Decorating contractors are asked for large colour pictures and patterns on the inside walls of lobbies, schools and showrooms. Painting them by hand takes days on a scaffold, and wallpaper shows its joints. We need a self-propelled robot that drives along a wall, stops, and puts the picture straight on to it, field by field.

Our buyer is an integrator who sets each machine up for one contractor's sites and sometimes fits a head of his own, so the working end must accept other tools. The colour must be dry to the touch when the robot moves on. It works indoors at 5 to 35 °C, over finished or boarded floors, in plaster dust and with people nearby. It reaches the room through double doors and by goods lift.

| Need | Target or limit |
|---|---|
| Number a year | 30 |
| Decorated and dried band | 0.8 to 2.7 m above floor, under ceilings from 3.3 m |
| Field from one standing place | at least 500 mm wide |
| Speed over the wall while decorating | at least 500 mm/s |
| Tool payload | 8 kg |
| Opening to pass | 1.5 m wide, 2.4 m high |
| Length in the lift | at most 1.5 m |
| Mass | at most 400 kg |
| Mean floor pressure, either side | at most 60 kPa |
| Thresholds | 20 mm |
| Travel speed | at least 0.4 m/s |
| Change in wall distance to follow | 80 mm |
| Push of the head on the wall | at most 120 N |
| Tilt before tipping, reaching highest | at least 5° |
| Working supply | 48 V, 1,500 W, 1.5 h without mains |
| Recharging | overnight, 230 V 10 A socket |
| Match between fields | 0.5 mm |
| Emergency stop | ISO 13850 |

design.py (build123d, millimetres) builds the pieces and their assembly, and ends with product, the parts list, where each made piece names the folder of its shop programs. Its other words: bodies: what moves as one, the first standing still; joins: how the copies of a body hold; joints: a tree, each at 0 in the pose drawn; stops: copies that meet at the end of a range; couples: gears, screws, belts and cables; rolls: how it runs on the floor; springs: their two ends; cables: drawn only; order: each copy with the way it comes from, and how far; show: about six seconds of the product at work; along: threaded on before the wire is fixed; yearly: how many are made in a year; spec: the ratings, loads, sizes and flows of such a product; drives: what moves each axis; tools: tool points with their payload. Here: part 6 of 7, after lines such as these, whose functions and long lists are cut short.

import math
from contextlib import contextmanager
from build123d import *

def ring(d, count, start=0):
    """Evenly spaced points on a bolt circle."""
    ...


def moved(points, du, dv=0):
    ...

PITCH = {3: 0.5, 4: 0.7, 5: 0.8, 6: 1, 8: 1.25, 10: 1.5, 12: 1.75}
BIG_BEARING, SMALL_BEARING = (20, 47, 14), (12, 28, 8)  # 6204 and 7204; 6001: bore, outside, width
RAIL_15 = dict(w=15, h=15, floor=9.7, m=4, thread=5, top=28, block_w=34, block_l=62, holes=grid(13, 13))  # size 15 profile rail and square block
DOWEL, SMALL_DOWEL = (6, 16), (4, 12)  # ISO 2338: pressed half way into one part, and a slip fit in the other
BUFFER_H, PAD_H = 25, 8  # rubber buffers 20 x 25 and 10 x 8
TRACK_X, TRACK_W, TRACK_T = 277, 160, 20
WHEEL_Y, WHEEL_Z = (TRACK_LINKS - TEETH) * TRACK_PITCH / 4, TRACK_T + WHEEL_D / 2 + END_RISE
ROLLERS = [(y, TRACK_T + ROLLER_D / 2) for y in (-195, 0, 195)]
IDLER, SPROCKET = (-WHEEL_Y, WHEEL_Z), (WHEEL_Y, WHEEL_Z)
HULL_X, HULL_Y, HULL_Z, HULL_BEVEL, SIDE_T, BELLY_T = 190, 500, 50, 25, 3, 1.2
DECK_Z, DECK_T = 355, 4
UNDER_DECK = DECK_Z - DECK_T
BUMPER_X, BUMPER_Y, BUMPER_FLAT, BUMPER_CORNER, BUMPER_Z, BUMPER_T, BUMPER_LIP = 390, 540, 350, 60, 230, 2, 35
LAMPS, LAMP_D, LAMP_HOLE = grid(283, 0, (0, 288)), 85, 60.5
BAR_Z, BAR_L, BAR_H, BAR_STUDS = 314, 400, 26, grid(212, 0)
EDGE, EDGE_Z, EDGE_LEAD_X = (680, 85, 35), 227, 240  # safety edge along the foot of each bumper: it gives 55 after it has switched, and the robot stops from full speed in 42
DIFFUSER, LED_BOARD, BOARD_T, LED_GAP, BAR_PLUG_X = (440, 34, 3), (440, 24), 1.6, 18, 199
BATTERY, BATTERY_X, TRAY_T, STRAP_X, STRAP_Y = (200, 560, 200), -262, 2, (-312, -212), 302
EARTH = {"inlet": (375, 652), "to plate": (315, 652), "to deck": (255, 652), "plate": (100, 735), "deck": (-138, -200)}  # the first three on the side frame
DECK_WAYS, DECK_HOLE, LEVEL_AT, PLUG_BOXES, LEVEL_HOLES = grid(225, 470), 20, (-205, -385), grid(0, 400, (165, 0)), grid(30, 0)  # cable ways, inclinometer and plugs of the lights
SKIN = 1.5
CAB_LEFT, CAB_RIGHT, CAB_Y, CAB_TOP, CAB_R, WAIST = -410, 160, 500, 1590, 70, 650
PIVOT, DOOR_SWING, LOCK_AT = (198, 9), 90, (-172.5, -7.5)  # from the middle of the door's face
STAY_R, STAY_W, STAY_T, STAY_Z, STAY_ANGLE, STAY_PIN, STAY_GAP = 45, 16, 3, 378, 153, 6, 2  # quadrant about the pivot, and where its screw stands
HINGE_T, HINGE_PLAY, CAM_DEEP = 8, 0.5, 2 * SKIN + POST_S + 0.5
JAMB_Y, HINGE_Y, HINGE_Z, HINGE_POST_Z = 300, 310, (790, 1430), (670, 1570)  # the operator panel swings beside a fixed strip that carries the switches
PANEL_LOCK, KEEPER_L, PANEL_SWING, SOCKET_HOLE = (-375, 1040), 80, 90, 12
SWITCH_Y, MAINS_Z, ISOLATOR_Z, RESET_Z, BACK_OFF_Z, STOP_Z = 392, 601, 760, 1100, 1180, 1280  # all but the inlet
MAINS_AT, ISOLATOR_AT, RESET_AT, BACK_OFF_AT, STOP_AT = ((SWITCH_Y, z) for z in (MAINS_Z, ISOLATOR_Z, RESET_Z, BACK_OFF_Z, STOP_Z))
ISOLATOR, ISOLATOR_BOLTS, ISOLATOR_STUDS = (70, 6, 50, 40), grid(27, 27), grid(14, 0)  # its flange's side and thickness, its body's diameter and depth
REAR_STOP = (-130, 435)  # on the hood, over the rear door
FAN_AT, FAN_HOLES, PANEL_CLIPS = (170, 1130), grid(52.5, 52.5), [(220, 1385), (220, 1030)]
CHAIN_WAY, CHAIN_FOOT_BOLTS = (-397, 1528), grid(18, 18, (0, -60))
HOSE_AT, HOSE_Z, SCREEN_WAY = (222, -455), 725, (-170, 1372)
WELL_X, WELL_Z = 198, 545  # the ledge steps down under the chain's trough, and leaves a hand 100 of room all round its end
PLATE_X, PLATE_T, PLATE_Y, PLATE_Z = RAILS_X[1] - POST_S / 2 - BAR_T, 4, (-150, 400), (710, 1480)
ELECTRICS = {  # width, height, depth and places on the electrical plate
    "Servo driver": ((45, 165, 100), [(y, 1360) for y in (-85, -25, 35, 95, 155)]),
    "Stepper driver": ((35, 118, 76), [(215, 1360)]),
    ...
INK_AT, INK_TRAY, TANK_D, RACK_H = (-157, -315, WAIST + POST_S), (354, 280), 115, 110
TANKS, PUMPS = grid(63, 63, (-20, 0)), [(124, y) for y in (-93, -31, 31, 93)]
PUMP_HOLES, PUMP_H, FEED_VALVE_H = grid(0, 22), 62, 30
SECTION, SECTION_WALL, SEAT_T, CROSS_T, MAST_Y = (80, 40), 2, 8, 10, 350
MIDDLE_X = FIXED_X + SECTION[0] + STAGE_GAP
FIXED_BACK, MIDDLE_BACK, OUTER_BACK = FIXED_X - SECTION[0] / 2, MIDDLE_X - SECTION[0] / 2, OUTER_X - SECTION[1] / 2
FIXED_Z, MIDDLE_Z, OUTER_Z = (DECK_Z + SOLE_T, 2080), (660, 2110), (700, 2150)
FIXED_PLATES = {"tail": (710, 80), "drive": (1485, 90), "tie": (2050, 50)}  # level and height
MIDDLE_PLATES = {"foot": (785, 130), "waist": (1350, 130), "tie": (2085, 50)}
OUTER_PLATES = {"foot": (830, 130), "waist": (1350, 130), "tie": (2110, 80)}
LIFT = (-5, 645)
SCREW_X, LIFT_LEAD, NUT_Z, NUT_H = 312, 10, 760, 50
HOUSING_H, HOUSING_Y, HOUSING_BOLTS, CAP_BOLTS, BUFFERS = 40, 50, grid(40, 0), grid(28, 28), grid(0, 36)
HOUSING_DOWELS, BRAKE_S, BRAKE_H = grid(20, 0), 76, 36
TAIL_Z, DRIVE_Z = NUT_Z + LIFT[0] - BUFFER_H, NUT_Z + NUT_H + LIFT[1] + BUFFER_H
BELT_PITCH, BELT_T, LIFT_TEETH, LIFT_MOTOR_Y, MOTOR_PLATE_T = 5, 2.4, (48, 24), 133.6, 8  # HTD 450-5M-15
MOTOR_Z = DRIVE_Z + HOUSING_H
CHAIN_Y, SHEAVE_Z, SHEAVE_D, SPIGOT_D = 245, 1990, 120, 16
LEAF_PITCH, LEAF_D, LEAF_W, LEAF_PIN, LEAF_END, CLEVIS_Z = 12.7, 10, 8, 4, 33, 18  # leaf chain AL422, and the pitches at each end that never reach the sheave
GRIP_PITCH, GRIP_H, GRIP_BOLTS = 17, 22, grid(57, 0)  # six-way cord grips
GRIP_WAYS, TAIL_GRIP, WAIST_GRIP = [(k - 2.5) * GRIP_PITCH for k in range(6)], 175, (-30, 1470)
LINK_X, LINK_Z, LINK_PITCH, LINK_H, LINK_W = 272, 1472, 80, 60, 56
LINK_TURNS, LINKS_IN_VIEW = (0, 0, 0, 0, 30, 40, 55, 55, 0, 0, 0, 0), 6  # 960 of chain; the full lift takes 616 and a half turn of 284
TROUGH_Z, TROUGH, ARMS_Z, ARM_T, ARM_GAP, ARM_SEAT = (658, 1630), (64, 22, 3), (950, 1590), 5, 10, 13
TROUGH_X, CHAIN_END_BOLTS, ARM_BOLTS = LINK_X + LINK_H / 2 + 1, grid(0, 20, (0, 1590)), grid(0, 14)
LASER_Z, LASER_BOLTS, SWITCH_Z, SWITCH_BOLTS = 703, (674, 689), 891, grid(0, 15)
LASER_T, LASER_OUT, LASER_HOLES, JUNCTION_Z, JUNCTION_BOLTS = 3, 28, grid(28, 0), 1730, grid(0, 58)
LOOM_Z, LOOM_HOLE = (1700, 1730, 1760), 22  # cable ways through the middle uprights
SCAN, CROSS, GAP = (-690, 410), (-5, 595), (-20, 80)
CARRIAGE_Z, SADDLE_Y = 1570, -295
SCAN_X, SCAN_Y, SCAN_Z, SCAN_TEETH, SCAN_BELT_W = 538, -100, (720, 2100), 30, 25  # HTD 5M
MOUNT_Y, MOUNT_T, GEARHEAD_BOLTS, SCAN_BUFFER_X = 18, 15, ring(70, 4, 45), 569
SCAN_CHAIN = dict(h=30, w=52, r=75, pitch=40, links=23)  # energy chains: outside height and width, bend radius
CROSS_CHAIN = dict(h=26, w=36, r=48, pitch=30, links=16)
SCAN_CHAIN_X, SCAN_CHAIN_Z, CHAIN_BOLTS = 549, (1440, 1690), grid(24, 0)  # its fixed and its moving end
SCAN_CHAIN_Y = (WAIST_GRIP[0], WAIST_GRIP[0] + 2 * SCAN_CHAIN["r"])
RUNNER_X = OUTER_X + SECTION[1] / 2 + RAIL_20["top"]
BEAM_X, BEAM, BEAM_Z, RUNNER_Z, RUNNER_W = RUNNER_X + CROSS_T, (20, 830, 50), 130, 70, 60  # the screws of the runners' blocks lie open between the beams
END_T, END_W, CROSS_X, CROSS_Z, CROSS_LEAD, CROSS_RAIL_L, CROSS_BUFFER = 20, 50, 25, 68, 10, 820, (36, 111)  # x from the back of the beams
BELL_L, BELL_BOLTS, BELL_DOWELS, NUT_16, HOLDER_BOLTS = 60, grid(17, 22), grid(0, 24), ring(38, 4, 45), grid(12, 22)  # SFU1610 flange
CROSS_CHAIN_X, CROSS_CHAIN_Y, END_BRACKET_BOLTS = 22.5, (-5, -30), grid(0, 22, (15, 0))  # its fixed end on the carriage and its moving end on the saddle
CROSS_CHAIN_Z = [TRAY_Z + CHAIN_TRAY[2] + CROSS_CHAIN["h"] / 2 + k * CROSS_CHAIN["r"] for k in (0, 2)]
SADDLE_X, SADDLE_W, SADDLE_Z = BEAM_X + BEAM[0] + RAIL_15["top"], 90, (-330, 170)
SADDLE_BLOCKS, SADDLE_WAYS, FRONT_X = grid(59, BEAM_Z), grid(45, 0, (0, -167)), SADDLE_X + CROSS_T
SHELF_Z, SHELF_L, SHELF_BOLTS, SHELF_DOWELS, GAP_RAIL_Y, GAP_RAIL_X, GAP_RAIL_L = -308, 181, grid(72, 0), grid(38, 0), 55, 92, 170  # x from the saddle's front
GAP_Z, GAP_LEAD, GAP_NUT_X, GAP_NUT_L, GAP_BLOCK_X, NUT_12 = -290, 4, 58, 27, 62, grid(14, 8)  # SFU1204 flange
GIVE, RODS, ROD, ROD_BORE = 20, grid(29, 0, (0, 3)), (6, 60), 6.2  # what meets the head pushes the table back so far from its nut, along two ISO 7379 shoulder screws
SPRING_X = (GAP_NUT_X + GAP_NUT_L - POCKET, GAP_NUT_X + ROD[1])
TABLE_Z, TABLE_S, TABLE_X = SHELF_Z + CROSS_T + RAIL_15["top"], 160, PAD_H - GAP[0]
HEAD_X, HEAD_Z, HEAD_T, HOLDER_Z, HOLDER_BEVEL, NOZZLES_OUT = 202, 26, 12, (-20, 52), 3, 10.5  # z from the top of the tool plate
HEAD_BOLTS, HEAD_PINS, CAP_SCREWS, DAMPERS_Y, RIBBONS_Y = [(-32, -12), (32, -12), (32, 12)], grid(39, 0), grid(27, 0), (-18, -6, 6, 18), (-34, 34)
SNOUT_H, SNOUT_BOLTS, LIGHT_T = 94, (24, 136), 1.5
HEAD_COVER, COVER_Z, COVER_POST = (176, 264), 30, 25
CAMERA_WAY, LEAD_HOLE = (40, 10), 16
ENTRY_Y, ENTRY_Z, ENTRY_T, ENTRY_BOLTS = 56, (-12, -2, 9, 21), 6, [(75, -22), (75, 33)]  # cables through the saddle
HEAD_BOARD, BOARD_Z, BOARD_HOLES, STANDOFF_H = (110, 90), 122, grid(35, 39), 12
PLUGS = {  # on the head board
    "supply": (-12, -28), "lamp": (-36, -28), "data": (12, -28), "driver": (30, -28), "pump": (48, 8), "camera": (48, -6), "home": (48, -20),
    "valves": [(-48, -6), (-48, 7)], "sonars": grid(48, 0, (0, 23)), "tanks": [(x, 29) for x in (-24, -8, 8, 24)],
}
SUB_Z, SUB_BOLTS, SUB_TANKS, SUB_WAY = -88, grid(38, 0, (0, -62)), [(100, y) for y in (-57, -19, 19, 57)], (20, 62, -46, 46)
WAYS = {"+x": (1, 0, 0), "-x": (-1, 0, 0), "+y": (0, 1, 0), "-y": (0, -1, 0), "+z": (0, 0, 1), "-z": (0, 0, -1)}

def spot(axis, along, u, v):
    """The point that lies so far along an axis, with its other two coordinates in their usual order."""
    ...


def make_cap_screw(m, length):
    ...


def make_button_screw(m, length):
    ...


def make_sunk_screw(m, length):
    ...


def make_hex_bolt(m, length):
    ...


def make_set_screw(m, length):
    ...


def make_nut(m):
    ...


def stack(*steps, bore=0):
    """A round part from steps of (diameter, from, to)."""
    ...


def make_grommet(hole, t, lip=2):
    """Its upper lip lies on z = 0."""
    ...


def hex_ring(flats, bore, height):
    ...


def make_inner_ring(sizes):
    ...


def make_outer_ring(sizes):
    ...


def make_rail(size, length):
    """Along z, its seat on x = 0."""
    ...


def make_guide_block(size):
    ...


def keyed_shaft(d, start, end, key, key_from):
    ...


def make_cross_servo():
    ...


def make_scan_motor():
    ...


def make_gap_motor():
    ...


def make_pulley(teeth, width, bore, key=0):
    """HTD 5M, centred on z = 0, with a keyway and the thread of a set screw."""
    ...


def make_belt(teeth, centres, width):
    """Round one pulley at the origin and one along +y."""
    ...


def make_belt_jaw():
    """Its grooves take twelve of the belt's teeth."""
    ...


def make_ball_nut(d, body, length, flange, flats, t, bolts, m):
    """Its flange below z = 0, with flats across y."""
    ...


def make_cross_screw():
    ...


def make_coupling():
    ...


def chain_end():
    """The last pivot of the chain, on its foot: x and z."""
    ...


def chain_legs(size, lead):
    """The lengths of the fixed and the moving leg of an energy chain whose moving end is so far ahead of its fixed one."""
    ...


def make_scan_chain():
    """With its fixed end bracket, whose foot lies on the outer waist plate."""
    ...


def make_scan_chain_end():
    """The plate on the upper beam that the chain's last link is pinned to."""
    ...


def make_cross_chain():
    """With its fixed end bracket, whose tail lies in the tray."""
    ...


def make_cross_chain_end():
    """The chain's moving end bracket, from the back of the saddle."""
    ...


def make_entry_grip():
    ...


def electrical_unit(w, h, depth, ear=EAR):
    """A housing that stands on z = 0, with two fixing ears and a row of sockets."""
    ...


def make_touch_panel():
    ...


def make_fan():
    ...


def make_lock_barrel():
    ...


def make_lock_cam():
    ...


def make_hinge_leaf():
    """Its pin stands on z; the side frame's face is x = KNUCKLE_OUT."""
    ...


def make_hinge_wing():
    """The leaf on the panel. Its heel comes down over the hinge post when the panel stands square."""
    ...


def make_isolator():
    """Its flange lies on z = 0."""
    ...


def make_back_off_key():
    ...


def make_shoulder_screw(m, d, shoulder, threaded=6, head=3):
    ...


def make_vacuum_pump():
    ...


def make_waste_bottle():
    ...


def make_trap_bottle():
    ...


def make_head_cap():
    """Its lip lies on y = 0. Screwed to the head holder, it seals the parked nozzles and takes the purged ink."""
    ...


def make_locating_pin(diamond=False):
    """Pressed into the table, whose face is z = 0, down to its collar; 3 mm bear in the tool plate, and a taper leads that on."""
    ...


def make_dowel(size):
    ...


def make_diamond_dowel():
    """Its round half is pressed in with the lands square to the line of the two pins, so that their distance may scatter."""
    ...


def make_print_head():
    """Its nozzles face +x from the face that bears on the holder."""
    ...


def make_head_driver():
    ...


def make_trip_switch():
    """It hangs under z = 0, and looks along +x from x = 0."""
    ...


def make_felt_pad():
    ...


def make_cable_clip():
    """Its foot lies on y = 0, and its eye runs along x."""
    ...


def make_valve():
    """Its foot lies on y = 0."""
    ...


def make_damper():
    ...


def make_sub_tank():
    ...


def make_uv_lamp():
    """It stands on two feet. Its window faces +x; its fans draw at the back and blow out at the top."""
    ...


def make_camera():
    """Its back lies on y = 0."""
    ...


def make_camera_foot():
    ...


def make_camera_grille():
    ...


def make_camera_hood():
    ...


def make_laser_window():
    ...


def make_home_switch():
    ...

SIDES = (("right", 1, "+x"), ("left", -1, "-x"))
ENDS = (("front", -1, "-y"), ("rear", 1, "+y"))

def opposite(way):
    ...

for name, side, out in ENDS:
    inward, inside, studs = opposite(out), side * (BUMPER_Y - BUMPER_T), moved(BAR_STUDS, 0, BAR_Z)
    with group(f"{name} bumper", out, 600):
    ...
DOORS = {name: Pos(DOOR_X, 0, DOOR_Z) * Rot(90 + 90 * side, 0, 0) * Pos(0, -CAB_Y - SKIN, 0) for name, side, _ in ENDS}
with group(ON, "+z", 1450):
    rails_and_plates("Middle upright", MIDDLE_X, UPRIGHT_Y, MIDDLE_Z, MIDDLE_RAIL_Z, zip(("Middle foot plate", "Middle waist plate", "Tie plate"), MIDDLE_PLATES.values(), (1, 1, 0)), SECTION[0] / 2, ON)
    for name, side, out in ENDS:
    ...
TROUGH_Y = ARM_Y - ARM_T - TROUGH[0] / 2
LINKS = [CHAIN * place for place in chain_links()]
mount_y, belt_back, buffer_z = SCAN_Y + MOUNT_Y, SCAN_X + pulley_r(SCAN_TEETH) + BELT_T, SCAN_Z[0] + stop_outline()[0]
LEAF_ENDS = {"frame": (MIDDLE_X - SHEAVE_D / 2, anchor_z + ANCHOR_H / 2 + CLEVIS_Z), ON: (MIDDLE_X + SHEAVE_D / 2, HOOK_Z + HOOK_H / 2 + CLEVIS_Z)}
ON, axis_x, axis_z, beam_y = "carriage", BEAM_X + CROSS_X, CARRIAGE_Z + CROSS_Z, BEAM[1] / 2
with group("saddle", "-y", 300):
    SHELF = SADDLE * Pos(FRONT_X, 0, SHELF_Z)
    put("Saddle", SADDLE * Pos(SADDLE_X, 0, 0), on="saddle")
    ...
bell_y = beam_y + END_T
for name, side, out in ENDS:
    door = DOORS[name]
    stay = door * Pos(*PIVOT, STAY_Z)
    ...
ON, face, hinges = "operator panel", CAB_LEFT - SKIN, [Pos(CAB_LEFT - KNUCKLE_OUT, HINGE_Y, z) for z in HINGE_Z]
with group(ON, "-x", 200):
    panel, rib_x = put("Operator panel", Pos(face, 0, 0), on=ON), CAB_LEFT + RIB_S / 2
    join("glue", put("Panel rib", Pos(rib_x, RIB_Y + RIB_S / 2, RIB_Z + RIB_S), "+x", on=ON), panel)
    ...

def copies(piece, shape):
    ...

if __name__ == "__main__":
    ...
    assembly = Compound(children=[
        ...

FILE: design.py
        *copies("Laser window", make_laser_window()),  # Laser window
        *copies("Gland", stack((20, -9, 0), (40, 0, 8), (30, 8, 28), bore=9)),  # Gland
        *copies("Gland nut", hex_ring(24, 20, 4)),  # Gland nut
        *copies("Home switch", make_home_switch()),  # Home switch
        *copies("Cable bush", stack((LOOM_HOLE + 0.04, -SECTION[1], 0), (LOOM_HOLE + 4, 0, 1.5), bore=20)),  # Cable bush
        *copies("Junction box", electrical_unit(74, 102, 76)),  # Junction box
        *copies("Scan motor", make_scan_motor()),  # Scan motor
        *copies("Scan motor output", keyed_shaft(20, -59, 48, 6, 19)),  # Scan motor output
        *copies("Scan pulley", make_pulley(SCAN_TEETH, SCAN_BELT_W, 20, 6)),  # Scan pulley
        *copies("Idler hub", stack((20, -MOUNT_Y, MOUNT_Y), bore=10.2)),  # Idler hub
        *copies("Idler pulley", make_pulley(SCAN_TEETH, SCAN_BELT_W, 20.1)),  # Idler pulley
        *copies("Nut M10", make_nut(10)),  # Nut M10
        *copies("Washer M6", stack((12, 0, 1.6), bore=6.4)),  # Washer M6
        *copies("Scan chain", make_scan_chain()),  # Scan chain
        *copies("Scan chain end", make_scan_chain_end()),  # Scan chain end
        *copies("Cross chain", make_cross_chain()),  # Cross chain
        *copies("Cross chain end", make_cross_chain_end()),  # Cross chain end
        *copies("Slide rail", make_rail(RAIL_15, CROSS_RAIL_L)),  # Slide rail
        *copies("Scan belt", make_belt((SCAN_TEETH, SCAN_TEETH), SCAN_Z[1] - SCAN_Z[0], SCAN_BELT_W)),  # Scan belt
        *copies("Belt jaw", make_belt_jaw()),  # Belt jaw
        *copies("Cross screw", make_cross_screw()),  # Cross screw
        *copies("Cross nut", make_ball_nut(16, 28, 57, 48, 40, 10, NUT_16, 5)),  # Cross nut
        *copies("Slide block", make_guide_block(RAIL_15)),  # Slide block
        *copies("Entry grip", make_entry_grip()),  # Entry grip
        *copies("Pad", stack((4, -5, 0), (10, 0, PAD_H))),  # Pad
        *copies("Gap switch", stack((8, -40, 0))),  # Gap switch
        *copies("Switch nut", hex_ring(13, 8, 4)),  # Switch nut
        *copies("Gap motor", make_gap_motor()),  # Gap motor
        *copies("Gap screw", stack((12, -39, 180))),  # Gap screw
        *copies("Gap nut", make_ball_nut(12, 22, 35, 42, 30, 8, NUT_12, 4)),  # Gap nut
        *copies("Gap rail", make_rail(RAIL_15, GAP_RAIL_L)),  # Gap rail
        *copies("Inner ring 6001", make_inner_ring(SMALL_BEARING)),  # Inner ring 6001
        *copies("Outer ring 6001", make_outer_ring(SMALL_BEARING)),  # Outer ring 6001
        *copies("Small lock nut", stack((17, 0, 1), (22, 1, 8), bore=12)),  # Small lock nut
        *copies("Coupling", make_coupling()),  # Coupling
        *copies("Cross servo", make_cross_servo()),  # Cross servo
        *copies("Cross servo shaft", stack((14, -59, 30))),  # Cross servo shaft
        *copies("Dowel", make_dowel(DOWEL)),  # Dowel
        *copies("Diamond dowel", make_diamond_dowel()),  # Diamond dowel
        *copies("Small dowel", make_dowel(SMALL_DOWEL)),  # Small dowel
        *copies("Round pin", make_locating_pin()),  # Round pin
        *copies("Diamond pin", make_locating_pin(True)),  # Diamond pin
        *copies("Print head", make_print_head()),  # Print head
        *copies("Head driver", make_head_driver()),  # Head driver
        *copies("Trip switch", make_trip_switch()),  # Trip switch
        *copies("Guide screw", make_shoulder_screw(5, *ROD, 9.5, 4.5)),  # Guide screw
        *copies("Felt pad", make_felt_pad()),  # Felt pad
        *copies("Damper", make_damper()),  # Damper
        *copies("Sonar", stack((18, -40, 0), (22, 0, 3), (17, 3, 8))),  # Sonar
        *copies("Sonar nut", hex_ring(24, 18, 4)),  # Sonar nut
        *copies("Standoff", stack((3, -6, 0), (5.5, 0, STANDOFF_H)) - stack((3, 2, STANDOFF_H))),  # Standoff
        *copies("Cover post", stack((4, -6, 0), (7, 0, COVER_POST)) - stack((4, COVER_POST - 10, COVER_POST))),  # Cover post
        *copies("Sub tank", make_sub_tank()),  # Sub tank
        *copies("UV lamp", make_uv_lamp()),  # UV lamp
        *copies("Valve", make_valve()),  # Valve
        *copies("Head grommet", make_grommet(LEAD_HOLE, LIGHT_T)),  # Head grommet
        *copies("Camera", make_camera()),  # Camera
        *copies("Camera foot", make_camera_foot()),  # Camera foot
        *copies("Camera hood", make_camera_hood()),  # Camera hood
        *copies("Camera grille", make_camera_grille()),  # Camera grille
        *copies("Cable clip", make_cable_clip()),  # Cable clip
        *copies("Vacuum pump", make_vacuum_pump()),  # Vacuum pump
        *copies("Waste bottle", make_waste_bottle()),  # Waste bottle
        *copies("Trap bottle", make_trap_bottle()),  # Trap bottle
        *copies("Head cap", make_head_cap()),  # Head cap
        *copies("Thumb screw", stack((4, -20, 0), (8, 0, 6), (16, 6, 9.5))),  # Thumb screw
        *copies("Pivot screw", make_shoulder_screw(4, 5, SKIN + 2 * HINGE_PLAY)),  # Pivot screw
        *copies("Stay screw", make_shoulder_screw(5, STAY_PIN, STAY_T + STAY_GAP)),  # Stay screw
        *copies("Stay washer", stack((16, -0.4, STAY_GAP), bore=STAY_PIN + 0.2)),  # Stay washer
        *copies("Lock body", stack((19, -24, 0), (26, 0, 4), bore=13.1)),  # Lock body
        *copies("Lock barrel", make_lock_barrel()),  # Lock barrel
        *copies("Lock nut", hex_ring(24, 19, 4)),  # Lock nut
        *copies("Lock cam", make_lock_cam()),  # Lock cam
        *copies("Touch panel", make_touch_panel()),  # Touch panel
        *copies("Fan", make_fan()),  # Fan
        *copies("Hinge leaf", make_hinge_leaf()),  # Hinge leaf
        *copies("Hinge wing", make_hinge_wing()),  # Hinge wing
        *copies("Isolator", make_isolator()),  # Isolator
        *copies("Back-off key", make_back_off_key()),  # Back-off key
        *copies("Reset button", stack((22, -45, 0), (30, 0, 9), (23, 9, 11))),  # Reset button
        *copies("Mains inlet", stack((22, -20, 0), (30, 0, 6), (25, 6, 36), (14, 36, 50))),  # Mains inlet
        *copies("Button screw M3x8", make_button_screw(3, 8)),  # Button screw M3x8
        *copies("Button screw M4x6", make_button_screw(4, 6)),  # Button screw M4x6
        *copies("Button screw M4x8", make_button_screw(4, 8)),  # Button screw M4x8
        *copies("Button screw M4x10", make_button_screw(4, 10)),  # Button screw M4x10
        *copies("Button screw M4x12", make_button_screw(4, 12)),  # Button screw M4x12
        *copies("Button screw M5x6", make_button_screw(5, 6)),  # Button screw M5x6
        *copies("Button screw M5x10", make_button_screw(5, 10)),  # Button screw M5x10
        *copies("Button screw M6x12", make_button_screw(6, 12)),  # Button screw M6x12
        *copies("Button screw M6x25", make_button_screw(6, 25)),  # Button screw M6x25
        *copies("Cap screw M3x6", make_cap_screw(3, 6)),  # Cap screw M3x6
        *copies("Cap screw M3x12", make_cap_screw(3, 12)),  # Cap screw M3x12
        *copies("Cap screw M4x6", make_cap_screw(4, 6)),  # Cap screw M4x6
        *copies("Cap screw M4x8", make_cap_screw(4, 8)),  # Cap screw M4x8
        *copies("Cap screw M4x10", make_cap_screw(4, 10)),  # Cap screw M4x10
        *copies("Cap screw M4x12", make_cap_screw(4, 12)),  # Cap screw M4x12
        *copies("Cap screw M4x16", make_cap_screw(4, 16)),  # Cap screw M4x16
        *copies("Cap screw M4x18", make_cap_screw(4, 18)),  # Cap screw M4x18
        *copies("Cap screw M4x25", make_cap_screw(4, 25)),  # Cap screw M4x25
        *copies("Cap screw M4x45", make_cap_screw(4, 45)),  # Cap screw M4x45
        *copies("Cap screw M5x10", make_cap_screw(5, 10)),  # Cap screw M5x10
        *copies("Cap screw M5x12", make_cap_screw(5, 12)),  # Cap screw M5x12
        *copies("Cap screw M5x16", make_cap_screw(5, 16)),  # Cap screw M5x16
        *copies("Cap screw M5x18", make_cap_screw(5, 18)),  # Cap screw M5x18
        *copies("Cap screw M5x20", make_cap_screw(5, 20)),  # Cap screw M5x20
        *copies("Cap screw M5x25", make_cap_screw(5, 25)),  # Cap screw M5x25
        *copies("Cap screw M5x30", make_cap_screw(5, 30)),  # Cap screw M5x30
        *copies("Cap screw M5x45", make_cap_screw(5, 45)),  # Cap screw M5x45
        *copies("Cap screw M6x10", make_cap_screw(6, 10)),  # Cap screw M6x10
        *copies("Cap screw M6x16", make_cap_screw(6, 16)),  # Cap screw M6x16
        *copies("Cap screw M6x20", make_cap_screw(6, 20)),  # Cap screw M6x20
        *copies("Cap screw M6x25", make_cap_screw(6, 25)),  # Cap screw M6x25
        *copies("Cap screw M6x30", make_cap_screw(6, 30)),  # Cap screw M6x30
        *copies("Cap screw M6x35", make_cap_screw(6, 35)),  # Cap screw M6x35
        *copies("Cap screw M8x12", make_cap_screw(8, 12)),  # Cap screw M8x12
        *copies("Cap screw M8x16", make_cap_screw(8, 16)),  # Cap screw M8x16
        *copies("Cap screw M8x25", make_cap_screw(8, 25)),  # Cap screw M8x25
        *copies("Cap screw M10x20", make_cap_screw(10, 20)),  # Cap screw M10x20
        *copies("Cap screw M10x80", make_cap_screw(10, 80)),  # Cap screw M10x80
        *copies("Cap screw M12x25", make_cap_screw(12, 25)),  # Cap screw M12x25
        *copies("Hex bolt M8x90", make_hex_bolt(8, 90)),  # Hex bolt M8x90
        *copies("Hex bolt M10x25", make_hex_bolt(10, 25)),  # Hex bolt M10x25
        *copies("Hex bolt M10x180", make_hex_bolt(10, 180)),  # Hex bolt M10x180
        *copies("Hex bolt M10x200", make_hex_bolt(10, 200)),  # Hex bolt M10x200
        *copies("Hex bolt M12x35", make_hex_bolt(12, 35)),  # Hex bolt M12x35
        *copies("Set screw M4x6", make_set_screw(4, 6)),  # Set screw M4x6
        *copies("Sunk screw M3x16", make_sunk_screw(3, 16)),  # Sunk screw M3x16
        *copies("Sunk screw M4x12", make_sunk_screw(4, 12)),  # Sunk screw M4x12
        *copies("Sunk screw M4x16", make_sunk_screw(4, 16)),  # Sunk screw M4x16
        *copies("Sunk screw M5x35", make_sunk_screw(5, 35)),  # Sunk screw M5x35
        *copies("Sunk screw M6x20", make_sunk_screw(6, 20)),  # Sunk screw M6x20
    ])


# ================================================================ the product
MILD, SHEET, STEEL, ALU, ALU_SHEET = "mild steel S235", "steel DC01", "bearing steel 100Cr6", "aluminium 6061-T6", "aluminium 5052-H32"
BLACK, WHITE = "#17191b paint", "#e4ebee paint"
MADE = {
    (MILD, BLACK): "Deck, Cross tube, Mast pad, Weld pad, Bumper lug, Hull side, Belly, Tension lug, Draw lug, Nut cage, Track plate, Hanger, Sole, Brace",
    (MILD, "zinc steel"): "Idler nut",
    (MILD, "blackened steel"): "Axle block",
    ("stainless steel 304", "steel"): "Nut shim",
    ("spring steel", "steel"): "Guard spring",
    ("aluminium 6063-T6", BLACK): "Post, Cross rail, Top rail, Tray rail, Hinge post, Lock keeper, Fixed upright, Middle upright, Outer upright, Drive tube, Foot tube",
    (SHEET, BLACK): "Battery strap, Battery lip, Home flag",
    (ALU_SHEET, WHITE): "Front surround, Rear surround, Door, Door stay, Operator panel, Mast housing, Mast cap, Cap cheek",
    (ALU_SHEET, "#22b04a paint"): "End strip, Side strip",
    (ALU_SHEET, "aluminium"): "Electrical plate, Ink tray, Ink rack, Laser bracket, Box bracket, Tank shelf",
    (ALU_SHEET, BLACK): "Bumper, Battery tray, Post foot, Plate bar, Door lug, Stay lug, Ledge, Trough well, Wall panel, Hood, Front skirt, Rear skirt, Front panel, Rear panel, Side frame, Battery panel, Foot cover, "
    "Snout, Head housing, Head cover, Waste box, Apron, Trough arm, End guard, Lift guard, Scan guard",
    ("steel C45", "blackened steel"): "Axle, Axle sleeve, Drive shaft, Sprocket hub, Sheave, Sheave axle",
    ("structural steel S355", BLACK): "Sprocket",
    ("PA6", "black plastic"): "Roller, Idler",
    ("PA12", "grey plastic"): "Drip tray",
    ("PA12", "black plastic"): "Light trap",
    ("acrylic", "white plastic"): "Diffuser",
    ("FR4", "white plastic"): "Light board",
    ("FR4", "green plastic"): "Head board",
    ("aluminium 6063-T6", "aluminium"): "Trough, Chain tray, Panel rib",
    (ALU, BLACK): "Tail plate, Drive plate, Tie plate, Middle foot plate, Middle waist plate, Outer foot plate, Outer waist plate, Outer tie plate, Scan mount, Stop block, Idler block, Jack plate, "
    "Runner plate, Belt carrier, Beam, Beam end, Motor end, Motor bell, Saddle, Shelf, Stop plate, Table, Tool plate",
    (ALU, "aluminium"): "Bearing block, Tail block, Motor plate, Nut bracket, Chain anchor, Chain hook, Belt clamp, Cross nut holder, Spring block, Head holder",
    ("free-cutting steel 11SMnPb30", "blackened steel"): "Gap nut holder",
}
STANDARDS = {
    "Cap screw": ("ISO4762", "blackened steel"), "Button screw": ("ISO7380", "zinc steel"), "Sunk screw": ("ISO10642", "blackened steel"),
    "Hex bolt": ("ISO4017", "blackened steel"), "Set screw": ("ISO4026", "blackened steel"),
}


def bought(name, grams, finish, material=None, threads=None):
    return {"bought": name, "grams": grams, "finish": finish, **({"material": material} if material else {}), **({"threads": threads} if threads else {})}


def thread(d, start, end, male=True, pitch=None):
    return [{"male": male, "d": d, "pitch": pitch or PITCH[d], "from": [0, 0, start], "to": [0, 0, end]}]


def taps(way, m, points, face, depth):
    floor = face - sum(WAYS[way]) * depth
    return [{"male": False, "d": m, "pitch": PITCH[m], "from": list(spot(way, face, *p)), "to": list(spot(way, floor, *p))} for p in points]


def side_threads(points):
    """In both ends of a unit that fills the snout."""
    return [tap for _, side, out in ENDS for tap in taps(out, 4, points, side * TABLE_S / 2, 8)]


def joint(name, kind, on, at, axis, moves=None, **more):
    return {"name": name, "type": kind, "on": on, "moves": moves or name, "at": list(at), "axis": list(WAYS[axis]), **more}


def drive(name, case, output, rated, peak, speed, brake):
    return {"joint": name, "by": [case, output], "rated": rated, "peak": peak, "speed": speed, "brake": brake}


JOINTS = [
    joint("lift", "slide", "frame", (MIDDLE_BACK, 0, MIDDLE_PLATES["waist"][0]), "+z", "middle stage", range=list(LIFT)),
    joint("outer lift", "slide", "middle stage", (OUTER_BACK, 0, OUTER_PLATES["waist"][0]), "+z", "outer stage", range=list(LIFT)),
    joint("scan", "slide", "outer stage", (RUNNER_X, 0, CARRIAGE_Z), "+z", "carriage", range=list(SCAN)),
    joint("cross", "slide", "carriage", (SADDLE_X, SADDLE_Y, CARRIAGE_Z), "+y", "saddle", range=list(CROSS)),
    joint("gap", "slide", "saddle", (FRONT_X + GAP_BLOCK_X, SADDLE_Y, CARRIAGE_Z + TABLE_Z), "+x", "gap nut", range=list(GAP)),
    joint("give", "slide", "gap nut", (NUT * Pos(SPRING_X[0], 0, RODS[0][1])).position, "+x", "tool", range=[-GIVE, 0]),
    joint("panel lock", "hinge", "operator panel", lock.position, "+x", range=[0, 90]),
    joint("operator panel", "hinge", "frame", hinges[0].position, "-z", range=[0, PANEL_SWING], after={"panel lock": 90}, holds_by=["Hinge leaf-1", "Hinge wing-1"]),
    joint("lift screw", "hinge", "frame", (SCREW_X, 0, DRIVE_Z), "+z"),
    joint("lift rotor", "hinge", "frame", (SCREW_X, LIFT_MOTOR_Y, MOTOR_Z), "+z"),
    joint("scan pulley", "hinge", "outer stage", (SCAN_X, SCAN_Y, SCAN_Z[0]), "-y"),
    joint("scan idler", "hinge", "outer stage", (SCAN_X, SCAN_Y, SCAN_Z[1]), "-y"),
    joint("cross screw", "hinge", "carriage", (axis_x, beam_y, axis_z), "+y"),
    joint("gap screw", "hinge", "saddle", (SADDLE_X, SADDLE_Y, CARRIAGE_Z + GAP_Z), "+x"),
]
COUPLES = [
    {"follows": "lift screw", "drive": "lift", "ratio": -360 / LIFT_LEAD, "between": ["Lift screw-1", "Lift nut-1"], "unit": True},
    {"follows": "lift rotor", "drive": "lift screw", "between": ["Motor pulley-1", "Screw pulley-1"], "belt": "Lift belt-1"},
    {"follows": "outer lift", "drive": "lift", "ratio": 1, "cable": True},  # by the two leaf chains: 2 x 16.7 kN against 0.65 kN
    *({"follows": f"{name} sheave", "drive": "lift", "ratio": 360 / (math.pi * SHEAVE_D), "cable": True} for name, _, _ in ENDS),
    {"follows": "scan pulley", "drive": "scan", "ratio": 360 / (SCAN_TEETH * BELT_PITCH), "between": ["Scan pulley-1", "Belt clamp-1"], "belt": "Scan belt-1"},
    {"follows": "scan idler", "drive": "scan pulley", "between": ["Idler pulley-1", "Scan pulley-1"], "belt": "Scan belt-1"},
    {"follows": "cross screw", "drive": "cross", "ratio": -360 / CROSS_LEAD, "between": ["Cross screw-1", "Cross nut-1"], "unit": True},
    {"follows": "gap screw", "drive": "gap", "ratio": -360 / GAP_LEAD, "between": ["Gap screw-1", "Gap nut-1"], "unit": True},
]
for k, (name, side, _) in enumerate(SIDES):
    wheels = [("track", SPROCKET), ("idler", IDLER), *((f"roller {n + 1}", at) for n, at in enumerate(ROLLERS))]
    JOINTS += [joint(f"{name} {wheel_name}", "hinge", "frame", (side * TRACK_X, *at), "+x") for wheel_name, at in wheels]
    COUPLES.append({"follows": f"{name} idler", "drive": f"{name} track", "between": [f"Idler-{k + 1}", f"Sprocket-{k + 1}"], "belt": f"Track-{k + 1}"})
    COUPLES += [{"follows": f"{name} roller {n}", "drive": f"{name} track", "between": [f"Roller-{3 * k + n}", f"Sprocket-{k + 1}"], "belt": f"Track-{k + 1}"} for n in (1, 2, 3)]
STOPS = [
    {"joint": name, "at": at, "between": pair}
    for name, ends, pairs in (
        ("lift", LIFT, (["Nut bracket-1", "Buffer-3"], ["Nut bracket-1", "Buffer-1"])),
        ("outer lift", LIFT[:1], (["Buffer-9", "Foot tube-1"],)),
        ("scan", SCAN, (["Belt clamp-1", "Buffer-5"], ["Belt clamp-1", "Buffer-7"])),
        ("cross", CROSS, (["Slide block-1", "Buffer-12"], ["Slide block-3", "Buffer-13"])),
        ("gap", GAP, (["Table-1", "Pad-1"], ["Slide block-5", "Pad-3"])),
        ("give", (-GIVE, 0), (["Spring block-1", "Gap nut holder-1"], ["Guide screw-1", "Gap nut holder-1"])),
        ("operator panel", (PANEL_SWING,), (["Hinge wing-1", "Side frame-1"],)),
    )
    for at, pair in zip(ends, pairs)
]
for k, (name, side, out) in enumerate(ENDS, 1):
    pivot, lock = ((DOORS[name] * Pos(at)).position for at in ((*PIVOT, 0), (LOCK_AT[0], 0, LOCK_AT[1])))
    JOINTS += [
        joint(f"{name} sheave", "hinge", "middle stage", (MIDDLE_X, side * CHAIN_Y, SHEAVE_Z), "-y"),
        joint(f"{name} lock", "hinge", f"{name} door", lock, out, range=[0, 90]),
        joint(f"{name} door", "hinge", "frame", pivot, "+z" if side < 0 else "-z", range=[0, DOOR_SWING], after={f"{name} lock": 90}, holds_by=[f"Stay washer-{k}", f"Door stay-{k}"]),
    ]
    STOPS.append({"joint": f"{name} door", "at": DOOR_SWING, "between": [f"Door stay-{k}", f"Stay screw-{k}"]})

# ================================================================ cables
# Supply rails
#   230 V, 5 A     mains inlet -> breaker 10 A, 30 mA -> charger; its earth goes to a stud on the welded side frame, and from two more there to the electrical plate and to the deck; no cover carries it
#   58 V, 15 A     charger -> charge fuse 20 A -> battery, ahead of the isolator: with that off the battery charges and all else is dead
#   48 V, 125 A    battery with its own fuse -> isolator -> fuse -> two contactors in series -> terminal block, 35 mm2; there 30 A for each servo driver (4 mm2), 5 A for the stepper driver
#                  the precharge resistor lies across the second contactor: the first closes and charges the drivers through it, and the safety relay closes the second 1 s later; both drop at once
#   24 V, 20 A     converter, fed ahead of the contactors by a 20 A fuse -> control fuses: head 5 A, UV lamp 4 A, motion controller with lights 4 A, print controller with pumps and
#                  touch panel 4 A, brakes 4 A, safety relay 2 A, fan 1 A
#   42 V, 1 A      booster in the head driver -> its waveform amplifiers and the head's nozzle switches
#   5 V, 0.5 A     regulator on the head board -> camera and float switches
# Load                                          driver or input                                    cable
#   right and left track: servo, brake, encoder   servo drivers 1 and 2, 20 A, 60 A peak             power with brake, and encoder, through the deck's hatch
#   lift: servo, two brakes, encoder              servo driver 3, 20 A, 20 A peak                    power with brake, encoder, and the screw's brake, down the mast housing
#   scan: servo, brake, encoder                   servo driver 4, 20 A, 60 A peak                    hybrid, by the mast's chain and the loop to the outer stage
#   cross slide: servo, encoder                   servo driver 5, set to 6 A, 18 A peak              hybrid, on by the scan chain
#   gap slide: stepper, encoder                   stepper driver, 3 A                                hybrid, on by the cross chain
#   head board, 24 V 3.3 A; UV lamp, 24 V 2.5 A   control fuses; the lamp's by the safety relay      supply with a pair of cores for each, and data with RS-485 and a fibre, the same way
#   head                                          head driver on the tool plate                      two ribbons of 110 mm; the driver takes 24 V from the head board, and its dots by the fibre
#   lamp's enable, camera, ultrasonic sensors,    head board                                         short leads; the camera sends by Wi-Fi
#   gap switch, sub-tanks, valves, pump
#   scanners' distances, home switch              motion controller, by cores of the data cable      leads to the junction box
#   inclinometer, lights                          motion controller, CAN and two outputs             leads over the deck; past 3 degrees the controller doesn't raise the mast
#   ink pumps, touch panel, fan                   print controller; control fuses                    leads in the cabinet
#   two stop buttons, two safety edges,           safety relay, which drops both contactors, and with them the drives and the brakes' outputs; it also takes away the drivers'
#   two scanners' protective fields,              torque enable, opens the UV lamp's supply with a contact of its own and has the ink pumps stopped; the vacuum stays on.
#   two trip switches of the head                 Scanners and trip switches have screened pairs in the data cable, and are on while all is well: a broken lead stops the robot.
#                                                 The scanners watch the lane of mast and carriage; in their warning fields the tracks are held to a safe 0.15 m/s
#   back-off key, reset button                    safety relay. While the key is held it overrides edges, scanners and trip switches, but no stop button: contactors and brakes
#                                                 work, and the tracks creep at a safe 0.05 m/s away from the pressed edge, or the gap slide draws back; then the reset starts anew
POWER, MOTOR_LEAD, SIGNAL, EARTH_WIRE, TUBE, AIR = "red rubber", "black rubber", "dark grey rubber", "green rubber", "black plastic", "dark grey plastic"
WIRING_X = -175


def along(body, *points):
    """Points on one body: (x, y, z), or (x, y, z, the way that the cable runs there)."""
    return [[body, [round(c, 1) for c in p[:3]], *([list(WAYS[p[3]])] if len(p) > 3 else [])] for p in points]


def cable(d, finish, *stretches):
    return {"d": d, "finish": finish, "through": [point for stretch in stretches for point in stretch]}


def socket(name, copy=0, row=0, way="+x"):
    (_, height, depth), places = ELECTRICS[name]
    return PLATE_X - PLATE_T - depth, places[copy][0], places[copy][1] + row * height / 3.5, way


def lead(d, finish, *points):
    return cable(d, finish, along("frame", *points))


def jumper(d, finish, start, end):
    """From one socket on the electrical plate to another."""
    out = min(start[0], end[0]) - min(math.dist(start[1:3], end[1:3]) / 2, 90)
    return lead(d, finish, (*start[:3], "-x"), (out, (start[1] + end[1]) / 2, (start[2] + end[2]) / 2), end)


def lug(name, x, way):
    return x, EARTH[name][0] + 17, EARTH[name][1], way


def rising(end, low=760):
    """The last points of a cable that comes up in front of the electrical plate."""
    return (WIRING_X + 25, end[1], low, "+z"), (WIRING_X, end[1], end[2] - 60, "+z"), end


def gripped(x, y, z, way):
    """Through one way of a cord grip."""
    return [(x, y, z + sign * sum(WAYS[way]) * 12, way) for sign in (-1, 1)]


def saddle_points(*points, body="saddle", start=FRONT_X):
    """Points given from the middle of the saddle's front."""
    return along(body, *((start + p[0], SADDLE_Y + p[1], CARRIAGE_Z + p[2], *p[3:]) for p in points))


def plug(place, way="+x"):
    """A socket on the head board, from the middle of the saddle's front."""
    return STANDOFF_H + BOARD_T + 8, place[0], BOARD_Z + place[1], way


def tool_points(*points):
    return saddle_points(*((p[0], p[1], TABLE_Z + 2 * CROSS_T + p[2], *p[3:]) for p in points), body="tool", start=FRONT_X + TABLE_X)


CABLES = []
for y in (-CHAIN_Y, CHAIN_Y):  # the middle of each leaf chain, from the fixed stage's end over the sheave to the outer stage's
    (back, back_z), (front, front_z) = moved(LEAF_ENDS.values(), 0, LEAF_END * LEAF_PITCH)
    over = [(MIDDLE_X + x, y, SHEAVE_Z + z) for x, z in ring(SHEAVE_D, 12)[5:0:-1]]
    CABLES.append(cable(
        LEAF_D, "blackened steel", along("frame", (back, y, back_z, "+z")), along("middle stage", (back, y, SHEAVE_Z, "+z"), *over, (front, y, SHEAVE_Z, "-z")),
        along("outer stage", (front, y, front_z, "-z"))))

# ---------------------------------------------------------------- supply and stop circuit
pole_z, panel_x, earth_x = DECK_Z + TRAY_T + BATTERY[2] + 14, CAB_LEFT - SKIN, CAB_LEFT + SKIN + 3.5
stud_x, studs = CAB_LEFT + ISOLATOR[3] + 18, moved(ISOLATOR_STUDS, *ISOLATOR_AT)
CABLES += [
    lead(9, MOTOR_LEAD, (CAB_LEFT - 50, *MAINS_AT, "-x"), (-515, SWITCH_Y, 540, "-z"), (-515, 370, 320, "-z"), (-530, 330, 260, "-y"), (-535, 290, 330, "+z"), (-535, 280, 540, "+z")),
    lead(9, MOTOR_LEAD, (CAB_LEFT + 20, *MAINS_AT, "+x"), (-290, 360, 620), (WIRING_X, 200, 730), socket("Mains breaker", 0, -1)),
    jumper(9, MOTOR_LEAD, socket("Mains breaker", 0, 1), socket("Charger", 0, -1)),
    lead(4, EARTH_WIRE, (CAB_LEFT + 20, *MAINS_AT, "+x"), (-380, 420, 630, "+z"), lug("inlet", earth_x, "-y")),
    lead(4, EARTH_WIRE, lug("to plate", earth_x, "+y"), (-385, 345, 655, "+x"), (-355, 345, 690), (-320, 340, 712, "+x"), (-200, 300, 720), (-90, 150, 725), lug("plate", PLATE_X - PLATE_T - 3.5, "-y")),
    lead(4, EARTH_WIRE, lug("to deck", earth_x, "+y"), (-370, 285, 630), (-170, 170, 610), (-135, -110, 400), (EARTH["deck"][0], EARTH["deck"][1] + 17, DECK_Z + 2.5, "-y")),
    lead(12, POWER, (BATTERY_X, 245, pole_z, "+z"), (BATTERY_X, 320, 700), (stud_x, *studs[0], "-x")),
    lead(12, POWER, (stud_x, *studs[1], "+x"), (-230, 340, 900), (-200, 190, 1120), socket("Fuse holder", 0, 1)),
    lead(12, MOTOR_LEAD, (BATTERY_X, 195, pole_z, "+z"), (-220, 290, 950), socket("Terminal block", 0, -1)),
    jumper(12, POWER, socket("Fuse holder", 0, -1), socket("Contactor", 0, -1)),
    jumper(12, POWER, socket("Contactor", 0, 1), socket("Contactor", 1, -1)),
    jumper(12, POWER, socket("Contactor", 1, 1), socket("Terminal block", 0, 1)),
    *(jumper(4, POWER, socket("Contactor", 1, row), socket("Precharge resistor", 0, -row)) for row in (-1, 1)),
    jumper(8, POWER, socket("Charger", 0, 1), socket("Charge fuse", 0, 1)),
    lead(8, POWER, socket("Charge fuse", 0, -1, "-x"), (-215, 60, 800), (BATTERY_X, 245, pole_z, "-z")),
    jumper(8, POWER, socket("Fuse holder"), socket("Converter", 0, 1)),
    *(jumper(10, POWER, socket("Terminal block"), socket("Servo driver", k, -1)) for k in range(5)),
    jumper(7, POWER, socket("Terminal block"), socket("Stepper driver", 0, -1)),
    jumper(8, POWER, socket("Converter", 0, -1), socket("Control fuses", 0, 1)),
    *(jumper(6, SIGNAL, socket("Control fuses"), socket(name, 0, -1)) for name in ("Motion controller", "Print controller", "Safety relay")),
    jumper(5, POWER, socket("Safety relay"), socket("Control fuses", 0, -1)),  # the UV lamp's core, to the contact and back
    *(jumper(5, SIGNAL, socket("Safety relay"), socket("Contactor", k)) for k in range(2)),

    *(jumper(5, SIGNAL, socket("Safety relay", 0, -1), socket(name, 0, 1)) for name in ("Servo driver", "Print controller")),
    *(jumper(5, SIGNAL, socket("Servo driver", k, 1), socket("Servo driver", k + 1, 1)) for k in range(4)),
    jumper(5, SIGNAL, socket("Servo driver", 4, 1), socket("Stepper driver", 0, 1)),
    jumper(5, SIGNAL, socket("Stepper driver", 0, 1), socket("Motion controller", 0, 1)),
    jumper(5, SIGNAL, socket("Motion controller"), socket("Print controller", 0, 1)),
    *(lead(6, SIGNAL, (CAB_LEFT + 45, *at, "+x"), (-250, 200, at[1] + 20), (-215, -20, 1170), socket("Safety relay", 0, 1)) for at in (STOP_AT, BACK_OFF_AT, RESET_AT)),
    jumper(6, SIGNAL, socket("Print controller", 0, 1), socket("Safety relay", 0, 1)),  # the pairs of scanners and trip switches, from the data cable's plug
    lead(6, SIGNAL, (*REAR_STOP, CAB_TOP - 45, "-z"), (-190, 330, 1400), (-200, 100, 1230), socket("Safety relay", 0, 1)),
]
for d, start, (y, z), end in (  # through a clip on the operator panel, and in a loop past its hinges
    (7, [(panel_x, *SCREEN_WAY, "+x"), (CAB_LEFT + 30, SCREEN_WAY[0] + 40, SCREEN_WAY[1], "+y")], PANEL_CLIPS[0], socket("Print controller")),
    (4, [(CAB_LEFT + 12, FAN_AT[0], FAN_AT[1] - 60, "-z")], PANEL_CLIPS[1], socket("Control fuses")),
):
    clip = [(CAB_LEFT + 5, y + dy, z - 13, "+y") for dy in (-8, 8)]
    CABLES.append(cable(d, SIGNAL, along("operator panel", *start, *clip, (CAB_LEFT + 35, y + 40, z - 25)), along("frame", (-350, JAMB_Y - 35, z - 130, "+x"), (-260, JAMB_Y - 35, z - 110), end)))

# ---------------------------------------------------------------- tracks, lift, lights
for k, (name, side, out) in enumerate(SIDES):
    for d, dx in ((11, 18), (7, -18)):
        x = side * (HULL_X - SIDE_T - 75 + dx)
        CABLES.append(lead(d, MOTOR_LEAD, (x, WHEEL_Y - 305, WHEEL_Z, "-y"), (x / 2, -10, 240, "+z"), (x / 3 - 40, -30, 420, "+z"), *rising(socket("Servo driver", k))))
grip_x, brake_z = FIXED_BACK - CROSS_T - GRIP_H / 2, TAIL_Z - HOUSING_H - BRAKE_H / 2
for d, dz, way in ((11, 145, 4), (7, 110, 5), (5, None, 3)):
    y = TAIL_GRIP + GRIP_WAYS[way]
    if dz:
        start = (SCREW_X, LIFT_MOTOR_Y + 54, MOTOR_Z - dz, "+y"), (285, y + 40, MOTOR_Z - dz - 50), (grip_x, y, 1150, "-z")
    else:
        start = (SCREW_X, BRAKE_S / 2 + 10, brake_z, "+y"), (305, 130, 710), (270, y - 10, 770, "-x")
    CABLES.append(lead(d, MOTOR_LEAD, *start, *gripped(grip_x, y, FIXED_PLATES["tail"][0], "-z"), (190, y - 30, 540), (30, 110, 480, "-x"), *rising(socket("Servo driver", 2))))
box_z, lights = DECK_Z + 30, socket("Motion controller", 0, -1)
for (name, side, out), plugs in zip(ENDS, PLUG_BOXES):
    for x, y in DECK_WAYS:
        if y * side > 0:
            way = (x, y, UNDER_DECK - 4, "+z"), (x, y, DECK_Z + 20, "+z"), ((x + plugs[0]) / 2, side * 425, box_z + 50), (*plugs, box_z, "-z")
            CABLES.append(lead(5, SIGNAL, (math.copysign(LAMPS[-1][0], x), side * (BUMPER_Y - 28), LAMPS[0][1], opposite(out)), *way))
            if x > 0:
                CABLES.append(lead(5, SIGNAL, (BAR_PLUG_X, side * (BUMPER_Y - LED_GAP - 13), BAR_Z, opposite(out)), *way))
            if x * side < 0:
                CABLES.append(lead(4, SIGNAL, (-side * EDGE_LEAD_X, side * BUMPER_Y, EDGE_Z, opposite(out)), (-side * EDGE_LEAD_X, side * (BUMPER_Y - 25), EDGE_Z, opposite(out)), *way))
    CABLES.append(lead(4, SIGNAL, (*plugs, box_z, "+z"), (60, side * 375, 470, "-x"), (-90, side * 150, 520), *rising(socket("Safety relay", 0, 1))))
CABLES += [
    lead(18, MOTOR_LEAD, (*PLUG_BOXES[0], box_z, "+z"), (*HOSE_AT, WELL_Z - 20, "+z"), (*HOSE_AT, WAIST + 5, "+z"), (CAB_RIGHT, HOSE_AT[1], HOSE_Z, "-x"), (80, HOSE_AT[1], HOSE_Z, "-x"),
         (5, -450, 820, "+z"), (-90, -380, 1030), (-200, -100, 1220), (-190, 240, 1290), lights),
    lead(6, SIGNAL, (*PLUG_BOXES[1], box_z, "+z"), (60, 380, 480, "-x"), *rising(lights)),
    lead(5, SIGNAL, (*LEVEL_AT, DECK_Z + 24, "+z"), (-140, -340, 460), (-100, -200, 500, "+y"), (-110, 200, 560), *rising(socket("Motion controller"))),
]

# ---------------------------------------------------------------- ink: tank, pump, feed valve, filter, and on in one sleeve
# A feed valve opens at 20 kPa, which only its pump gives: vacuum and level together draw with 2.5 kPa at most
sleeve, pump_z = (-100, CHAIN_WAY[0], 1300, "+z"), INK_AT[2] + SKIN + RACK_H + 2
for (tank_x, tank_y), (pump_x, pump_y) in zip(moved(TANKS, *INK_AT[:2]), moved(PUMPS, *INK_AT[:2])):
    CABLES += [
        lead(4, TUBE, (tank_x, tank_y, INK_AT[2] + SKIN + 262, "+z"), ((tank_x + pump_x) / 2, (tank_y + pump_y) / 2, pump_z + 195), (pump_x - 23, pump_y, pump_z + 140, "-z"), (pump_x - 23, pump_y, pump_z + 72, "-z"), (pump_x - 12, pump_y, pump_z + 50)),
        lead(4, TUBE, (pump_x, pump_y, pump_z + PUMP_H + FEED_VALVE_H + 54, "+z"), sleeve),
        lead(4, SIGNAL, (pump_x + 15, pump_y, pump_z + 35, "+x"), (pump_x + 35, pump_y, pump_z + 70, "+z"), (-20, -185, 990), (-130, -40, 1010), (-140, 150, 960), socket("Print controller", 0, 1)),
    ]

# ---------------------------------------------------------------- up the mast: diameter, start in the cabinet, and place in the mast's chain, the upright, the scan chain and the cross chain
MOVING = {
    "gap": (7, socket("Stepper driver", way="-x"), (-8, -13), (6, LOOM_Z[1]), -18.8, (11, 4)),
    "data": (7, socket("Print controller", 0, 1, "-x"), (-8, 0), (6, LOOM_Z[0]), -11.6, (11, -4)),
    "supply": (9, socket("Control fuses", 0, -1, "-x"), (-8, 13), (-5, LOOM_Z[2]), 5.8, (2.5, 0)),
    "ink": (12, sleeve, (8, 0), (-3.6, LOOM_Z[1]), 16.5, (-8.5, 0)),
    "cross": (9, socket("Servo driver", 4, way="-x"), (8, -13), (5, LOOM_Z[2]), -3.4, None),
    "scan": (11, socket("Servo driver", 3, way="-x"), (8, 13), (-4, LOOM_Z[0]), None, None),
}
(foot_x, foot_z), waist_x, waist_z = chain_end(), OUTER_BACK - CROSS_T - GRIP_H / 2, WAIST_GRIP[1]
scan_turn = SCAN_CHAIN_Z[0] - chain_legs(SCAN_CHAIN, SCAN_CHAIN_Z[1] - SCAN_CHAIN_Z[0])[0]
cross_turn = CROSS_CHAIN_Y[0] - chain_legs(CROSS_CHAIN, SADDLE_Y + CROSS[0] + CROSS_CHAIN_Y[1] - CROSS_CHAIN_Y[0])[0]


def past_shelf(x, y):
    """Down through the tank shelf."""
    return (x, y, SUB_Z + 10, "-z"), (x, y, SUB_Z - 8, "-z")


def behind_saddle(x, y, slot_y):
    """Down through the tank shelf, and back through one of the saddle's slots."""
    z = SADDLE_WAYS[0][1] + 2
    return *past_shelf(x, y), (4, slot_y, z, "-x"), (-CROSS_T - 2, slot_y, z, "-x")


for k, (name, (d, start, (du, dy), (dx, z), scan_lane, cross_lane)) in enumerate(MOVING.items()):
    y, way_z, finish = TROUGH_Y + dy, CHAIN_WAY[1] - du, TUBE if name == "ink" else MOTOR_LEAD
    before = [] if name == "ink" else [(WIRING_X - 30, start[1] - 70, start[2] + 40), (WIRING_X - 20, -250, way_z - 30)]
    links = [tuple((link * Pos(du, dy, -LINK_PITCH / 2)).position) for link in LINKS[LINKS_IN_VIEW::-1]]
    CABLES.append(cable(
        d, finish, along("frame", start, *before, (-20, y, way_z, "+x"), (foot_x - 40, y, way_z, "+x"), (foot_x - du, y, foot_z - 15, "-z")),
        along("middle stage", (foot_x - du, y, LINKS[LINKS_IN_VIEW + 1].position.Z + 40, "-z"), *links, (LINK_X + du, y, TROUGH_Z[1], "+z"), (MIDDLE_X - 37, y + 5, JUNCTION_Z - 2 * du, "+x"))))
    y, down = WAIST_GRIP[0] + GRIP_WAYS[k], 14 * k - 220
    loop = along("middle stage", (MIDDLE_X + dx, -MAST_Y, z, "+y"), (MIDDLE_X + dx, -290, z, "+y"), (MIDDLE_X + dx, down, 1630, "-z"))
    loop += along("outer stage", (MIDDLE_X + dx, down, 1300, "-z"), (460, (down + y) / 2, 1225, "+y"), (waist_x, y, 1300, "+z"), *gripped(waist_x, y, waist_z, "+z"))
    if name == "scan":
        CABLES.append(cable(d, finish, loop, along(
            "outer stage", (waist_x, y + 60, waist_z + 65, "+y"), (waist_x - 5, y + 125, waist_z, "-z"), (waist_x - 5, 150, 900, "-z"), (OUTER_BACK - CROSS_T / 2, 170, 835), (SCAN_X - 12, 245, 770),
            (SCAN_X - 18, mount_y + MOUNT_T + 268, SCAN_Z[0], "-y"))))
        continue
    x, (near, far), top = SCAN_CHAIN_X + scan_lane, SCAN_CHAIN_Y, SCAN_CHAIN_Z[1] + 35
    loop += along("outer stage", ((waist_x + x) / 2, (y + near) / 2, waist_z + 16 + (x - waist_x) / 2), (x, near, waist_z + 10, "-z"), (x, near, scan_turn, "-z"),
                  (x, (near + far) / 2, scan_turn - SCAN_CHAIN["r"], "+y"), (x, far, scan_turn, "+z"))
    loop += along("carriage", (x, far, top, "+z"))
    if name == "cross":
        CABLES.append(cable(d, finish, loop, along("carriage", (570, 200, top + 65, "+y"), (axis_x, 450, top + 40, "+y"), (axis_x, bell_y + BELL_L + 40, axis_z + 44, "-z"))))
        continue
    down, x, (low, up) = 200 + 14 * k, BEAM_X + CROSS_CHAIN_X + cross_lane[0], (CARRIAGE_Z + z + side * cross_lane[1] for z, side in zip(CROSS_CHAIN_Z, (1, -1)))
    loop += along("carriage", (560, (far + down) / 2, top + (down - far) / 2, "+y"), (575, down, top, "-z"), (575, down, CARRIAGE_Z - 15, "-z"), (x, 90, low, "-y"), (x, cross_turn, low, "-y"),
                  (x, cross_turn - (up - low) / 2, (up + low) / 2, "+z"), (x, cross_turn, up, "+y"))
    loop += saddle_points((x - FRONT_X, 4, up - CARRIAGE_Z, "+y"), (x - FRONT_X, 25, (up - CARRIAGE_Z + ENTRY_Z[k]) / 2), (-2, ENTRY_Y, ENTRY_Z[k], "+x"), (ENTRY_T + 2, ENTRY_Y, ENTRY_Z[k], "+x"))
    if name == "gap":
        end = saddle_points(*behind_saddle(32, 36, 40), (-52, 0, GAP_Z + 38, "-z"))
    elif name == "ink":
        end = saddle_points((50, 50, ENTRY_Z[k], "+x"))
    else:
        end = saddle_points((60, 38, (ENTRY_Z[k] + BOARD_Z + PLUGS[name][1]) / 2), plug(PLUGS[name], "-x"))
    CABLES.append(cable(d, finish, loop, end))

gland_y, gland_z = MAST_Y + LASER_OUT, MIDDLE_Z[0] - 28
for side, across in ((-1, []), (1, [(MIDDLE_X, 320, gland_z - 25, "-y"), (MIDDLE_X - 10, -320, gland_z - 25, "-y")])):
    y = TROUGH_Y + 8 * side
    CABLES.append(cable(6, "light grey rubber", along(
        "middle stage", (MIDDLE_X, side * gland_y, LASER_Z - 18, "-z"), (MIDDLE_X, side * gland_y, gland_z, "-z"), *across, (385, y, gland_z - 35, "-x"), (340, y, gland_z + 20, "+z"),
        (TROUGH_X + 16, y, 900, "+z"), (TROUGH_X + 16, y, TROUGH_Z[1], "+z"), (MIDDLE_X - 37, y, JUNCTION_Z - 38, "+x"))))
CABLES.append(cable(4, SIGNAL, along("middle stage", (MIDDLE_X + 22, -MAST_Y - 9, SWITCH_Z + 23, "+z"), (MIDDLE_X + 22, -MAST_Y - 9, JUNCTION_Z - 51, "+z"))))

# ---------------------------------------------------------------- in the head housing
def from_board(place, x, y):
    """From a socket on the head board, down to the tank shelf's way."""
    return plug(place), (x + 6, (place[0] + y) / 2, 50)


def to_tool(y):
    """Through the tank shelf, in a loop for the gap slide's travel."""
    return *past_shelf(52, y), (30, y, SUB_Z - 30, "-x"), (8, y, SUB_Z - 52, "-z")


for (x, y), damper_y, place in zip(SUB_TANKS, DAMPERS_Y, PLUGS["tanks"]):
    CABLES += [
        cable(4, TUBE, saddle_points((50, 50, ENTRY_Z[3], "+x"), (x - 12, y, SUB_Z + 102, "-z"))),
        cable(4, TUBE, saddle_points((x + 12, y, SUB_Z - 10, "-z"), (x - 35, damper_y * 1.8, SUB_Z - 50, "-z")), tool_points((HEAD_X - 88, damper_y, HEAD_Z + 24, "-z"))),
        cable(4, SIGNAL, saddle_points(plug(place), (x + 12, y, SUB_Z + 102, "-z"))),
    ]
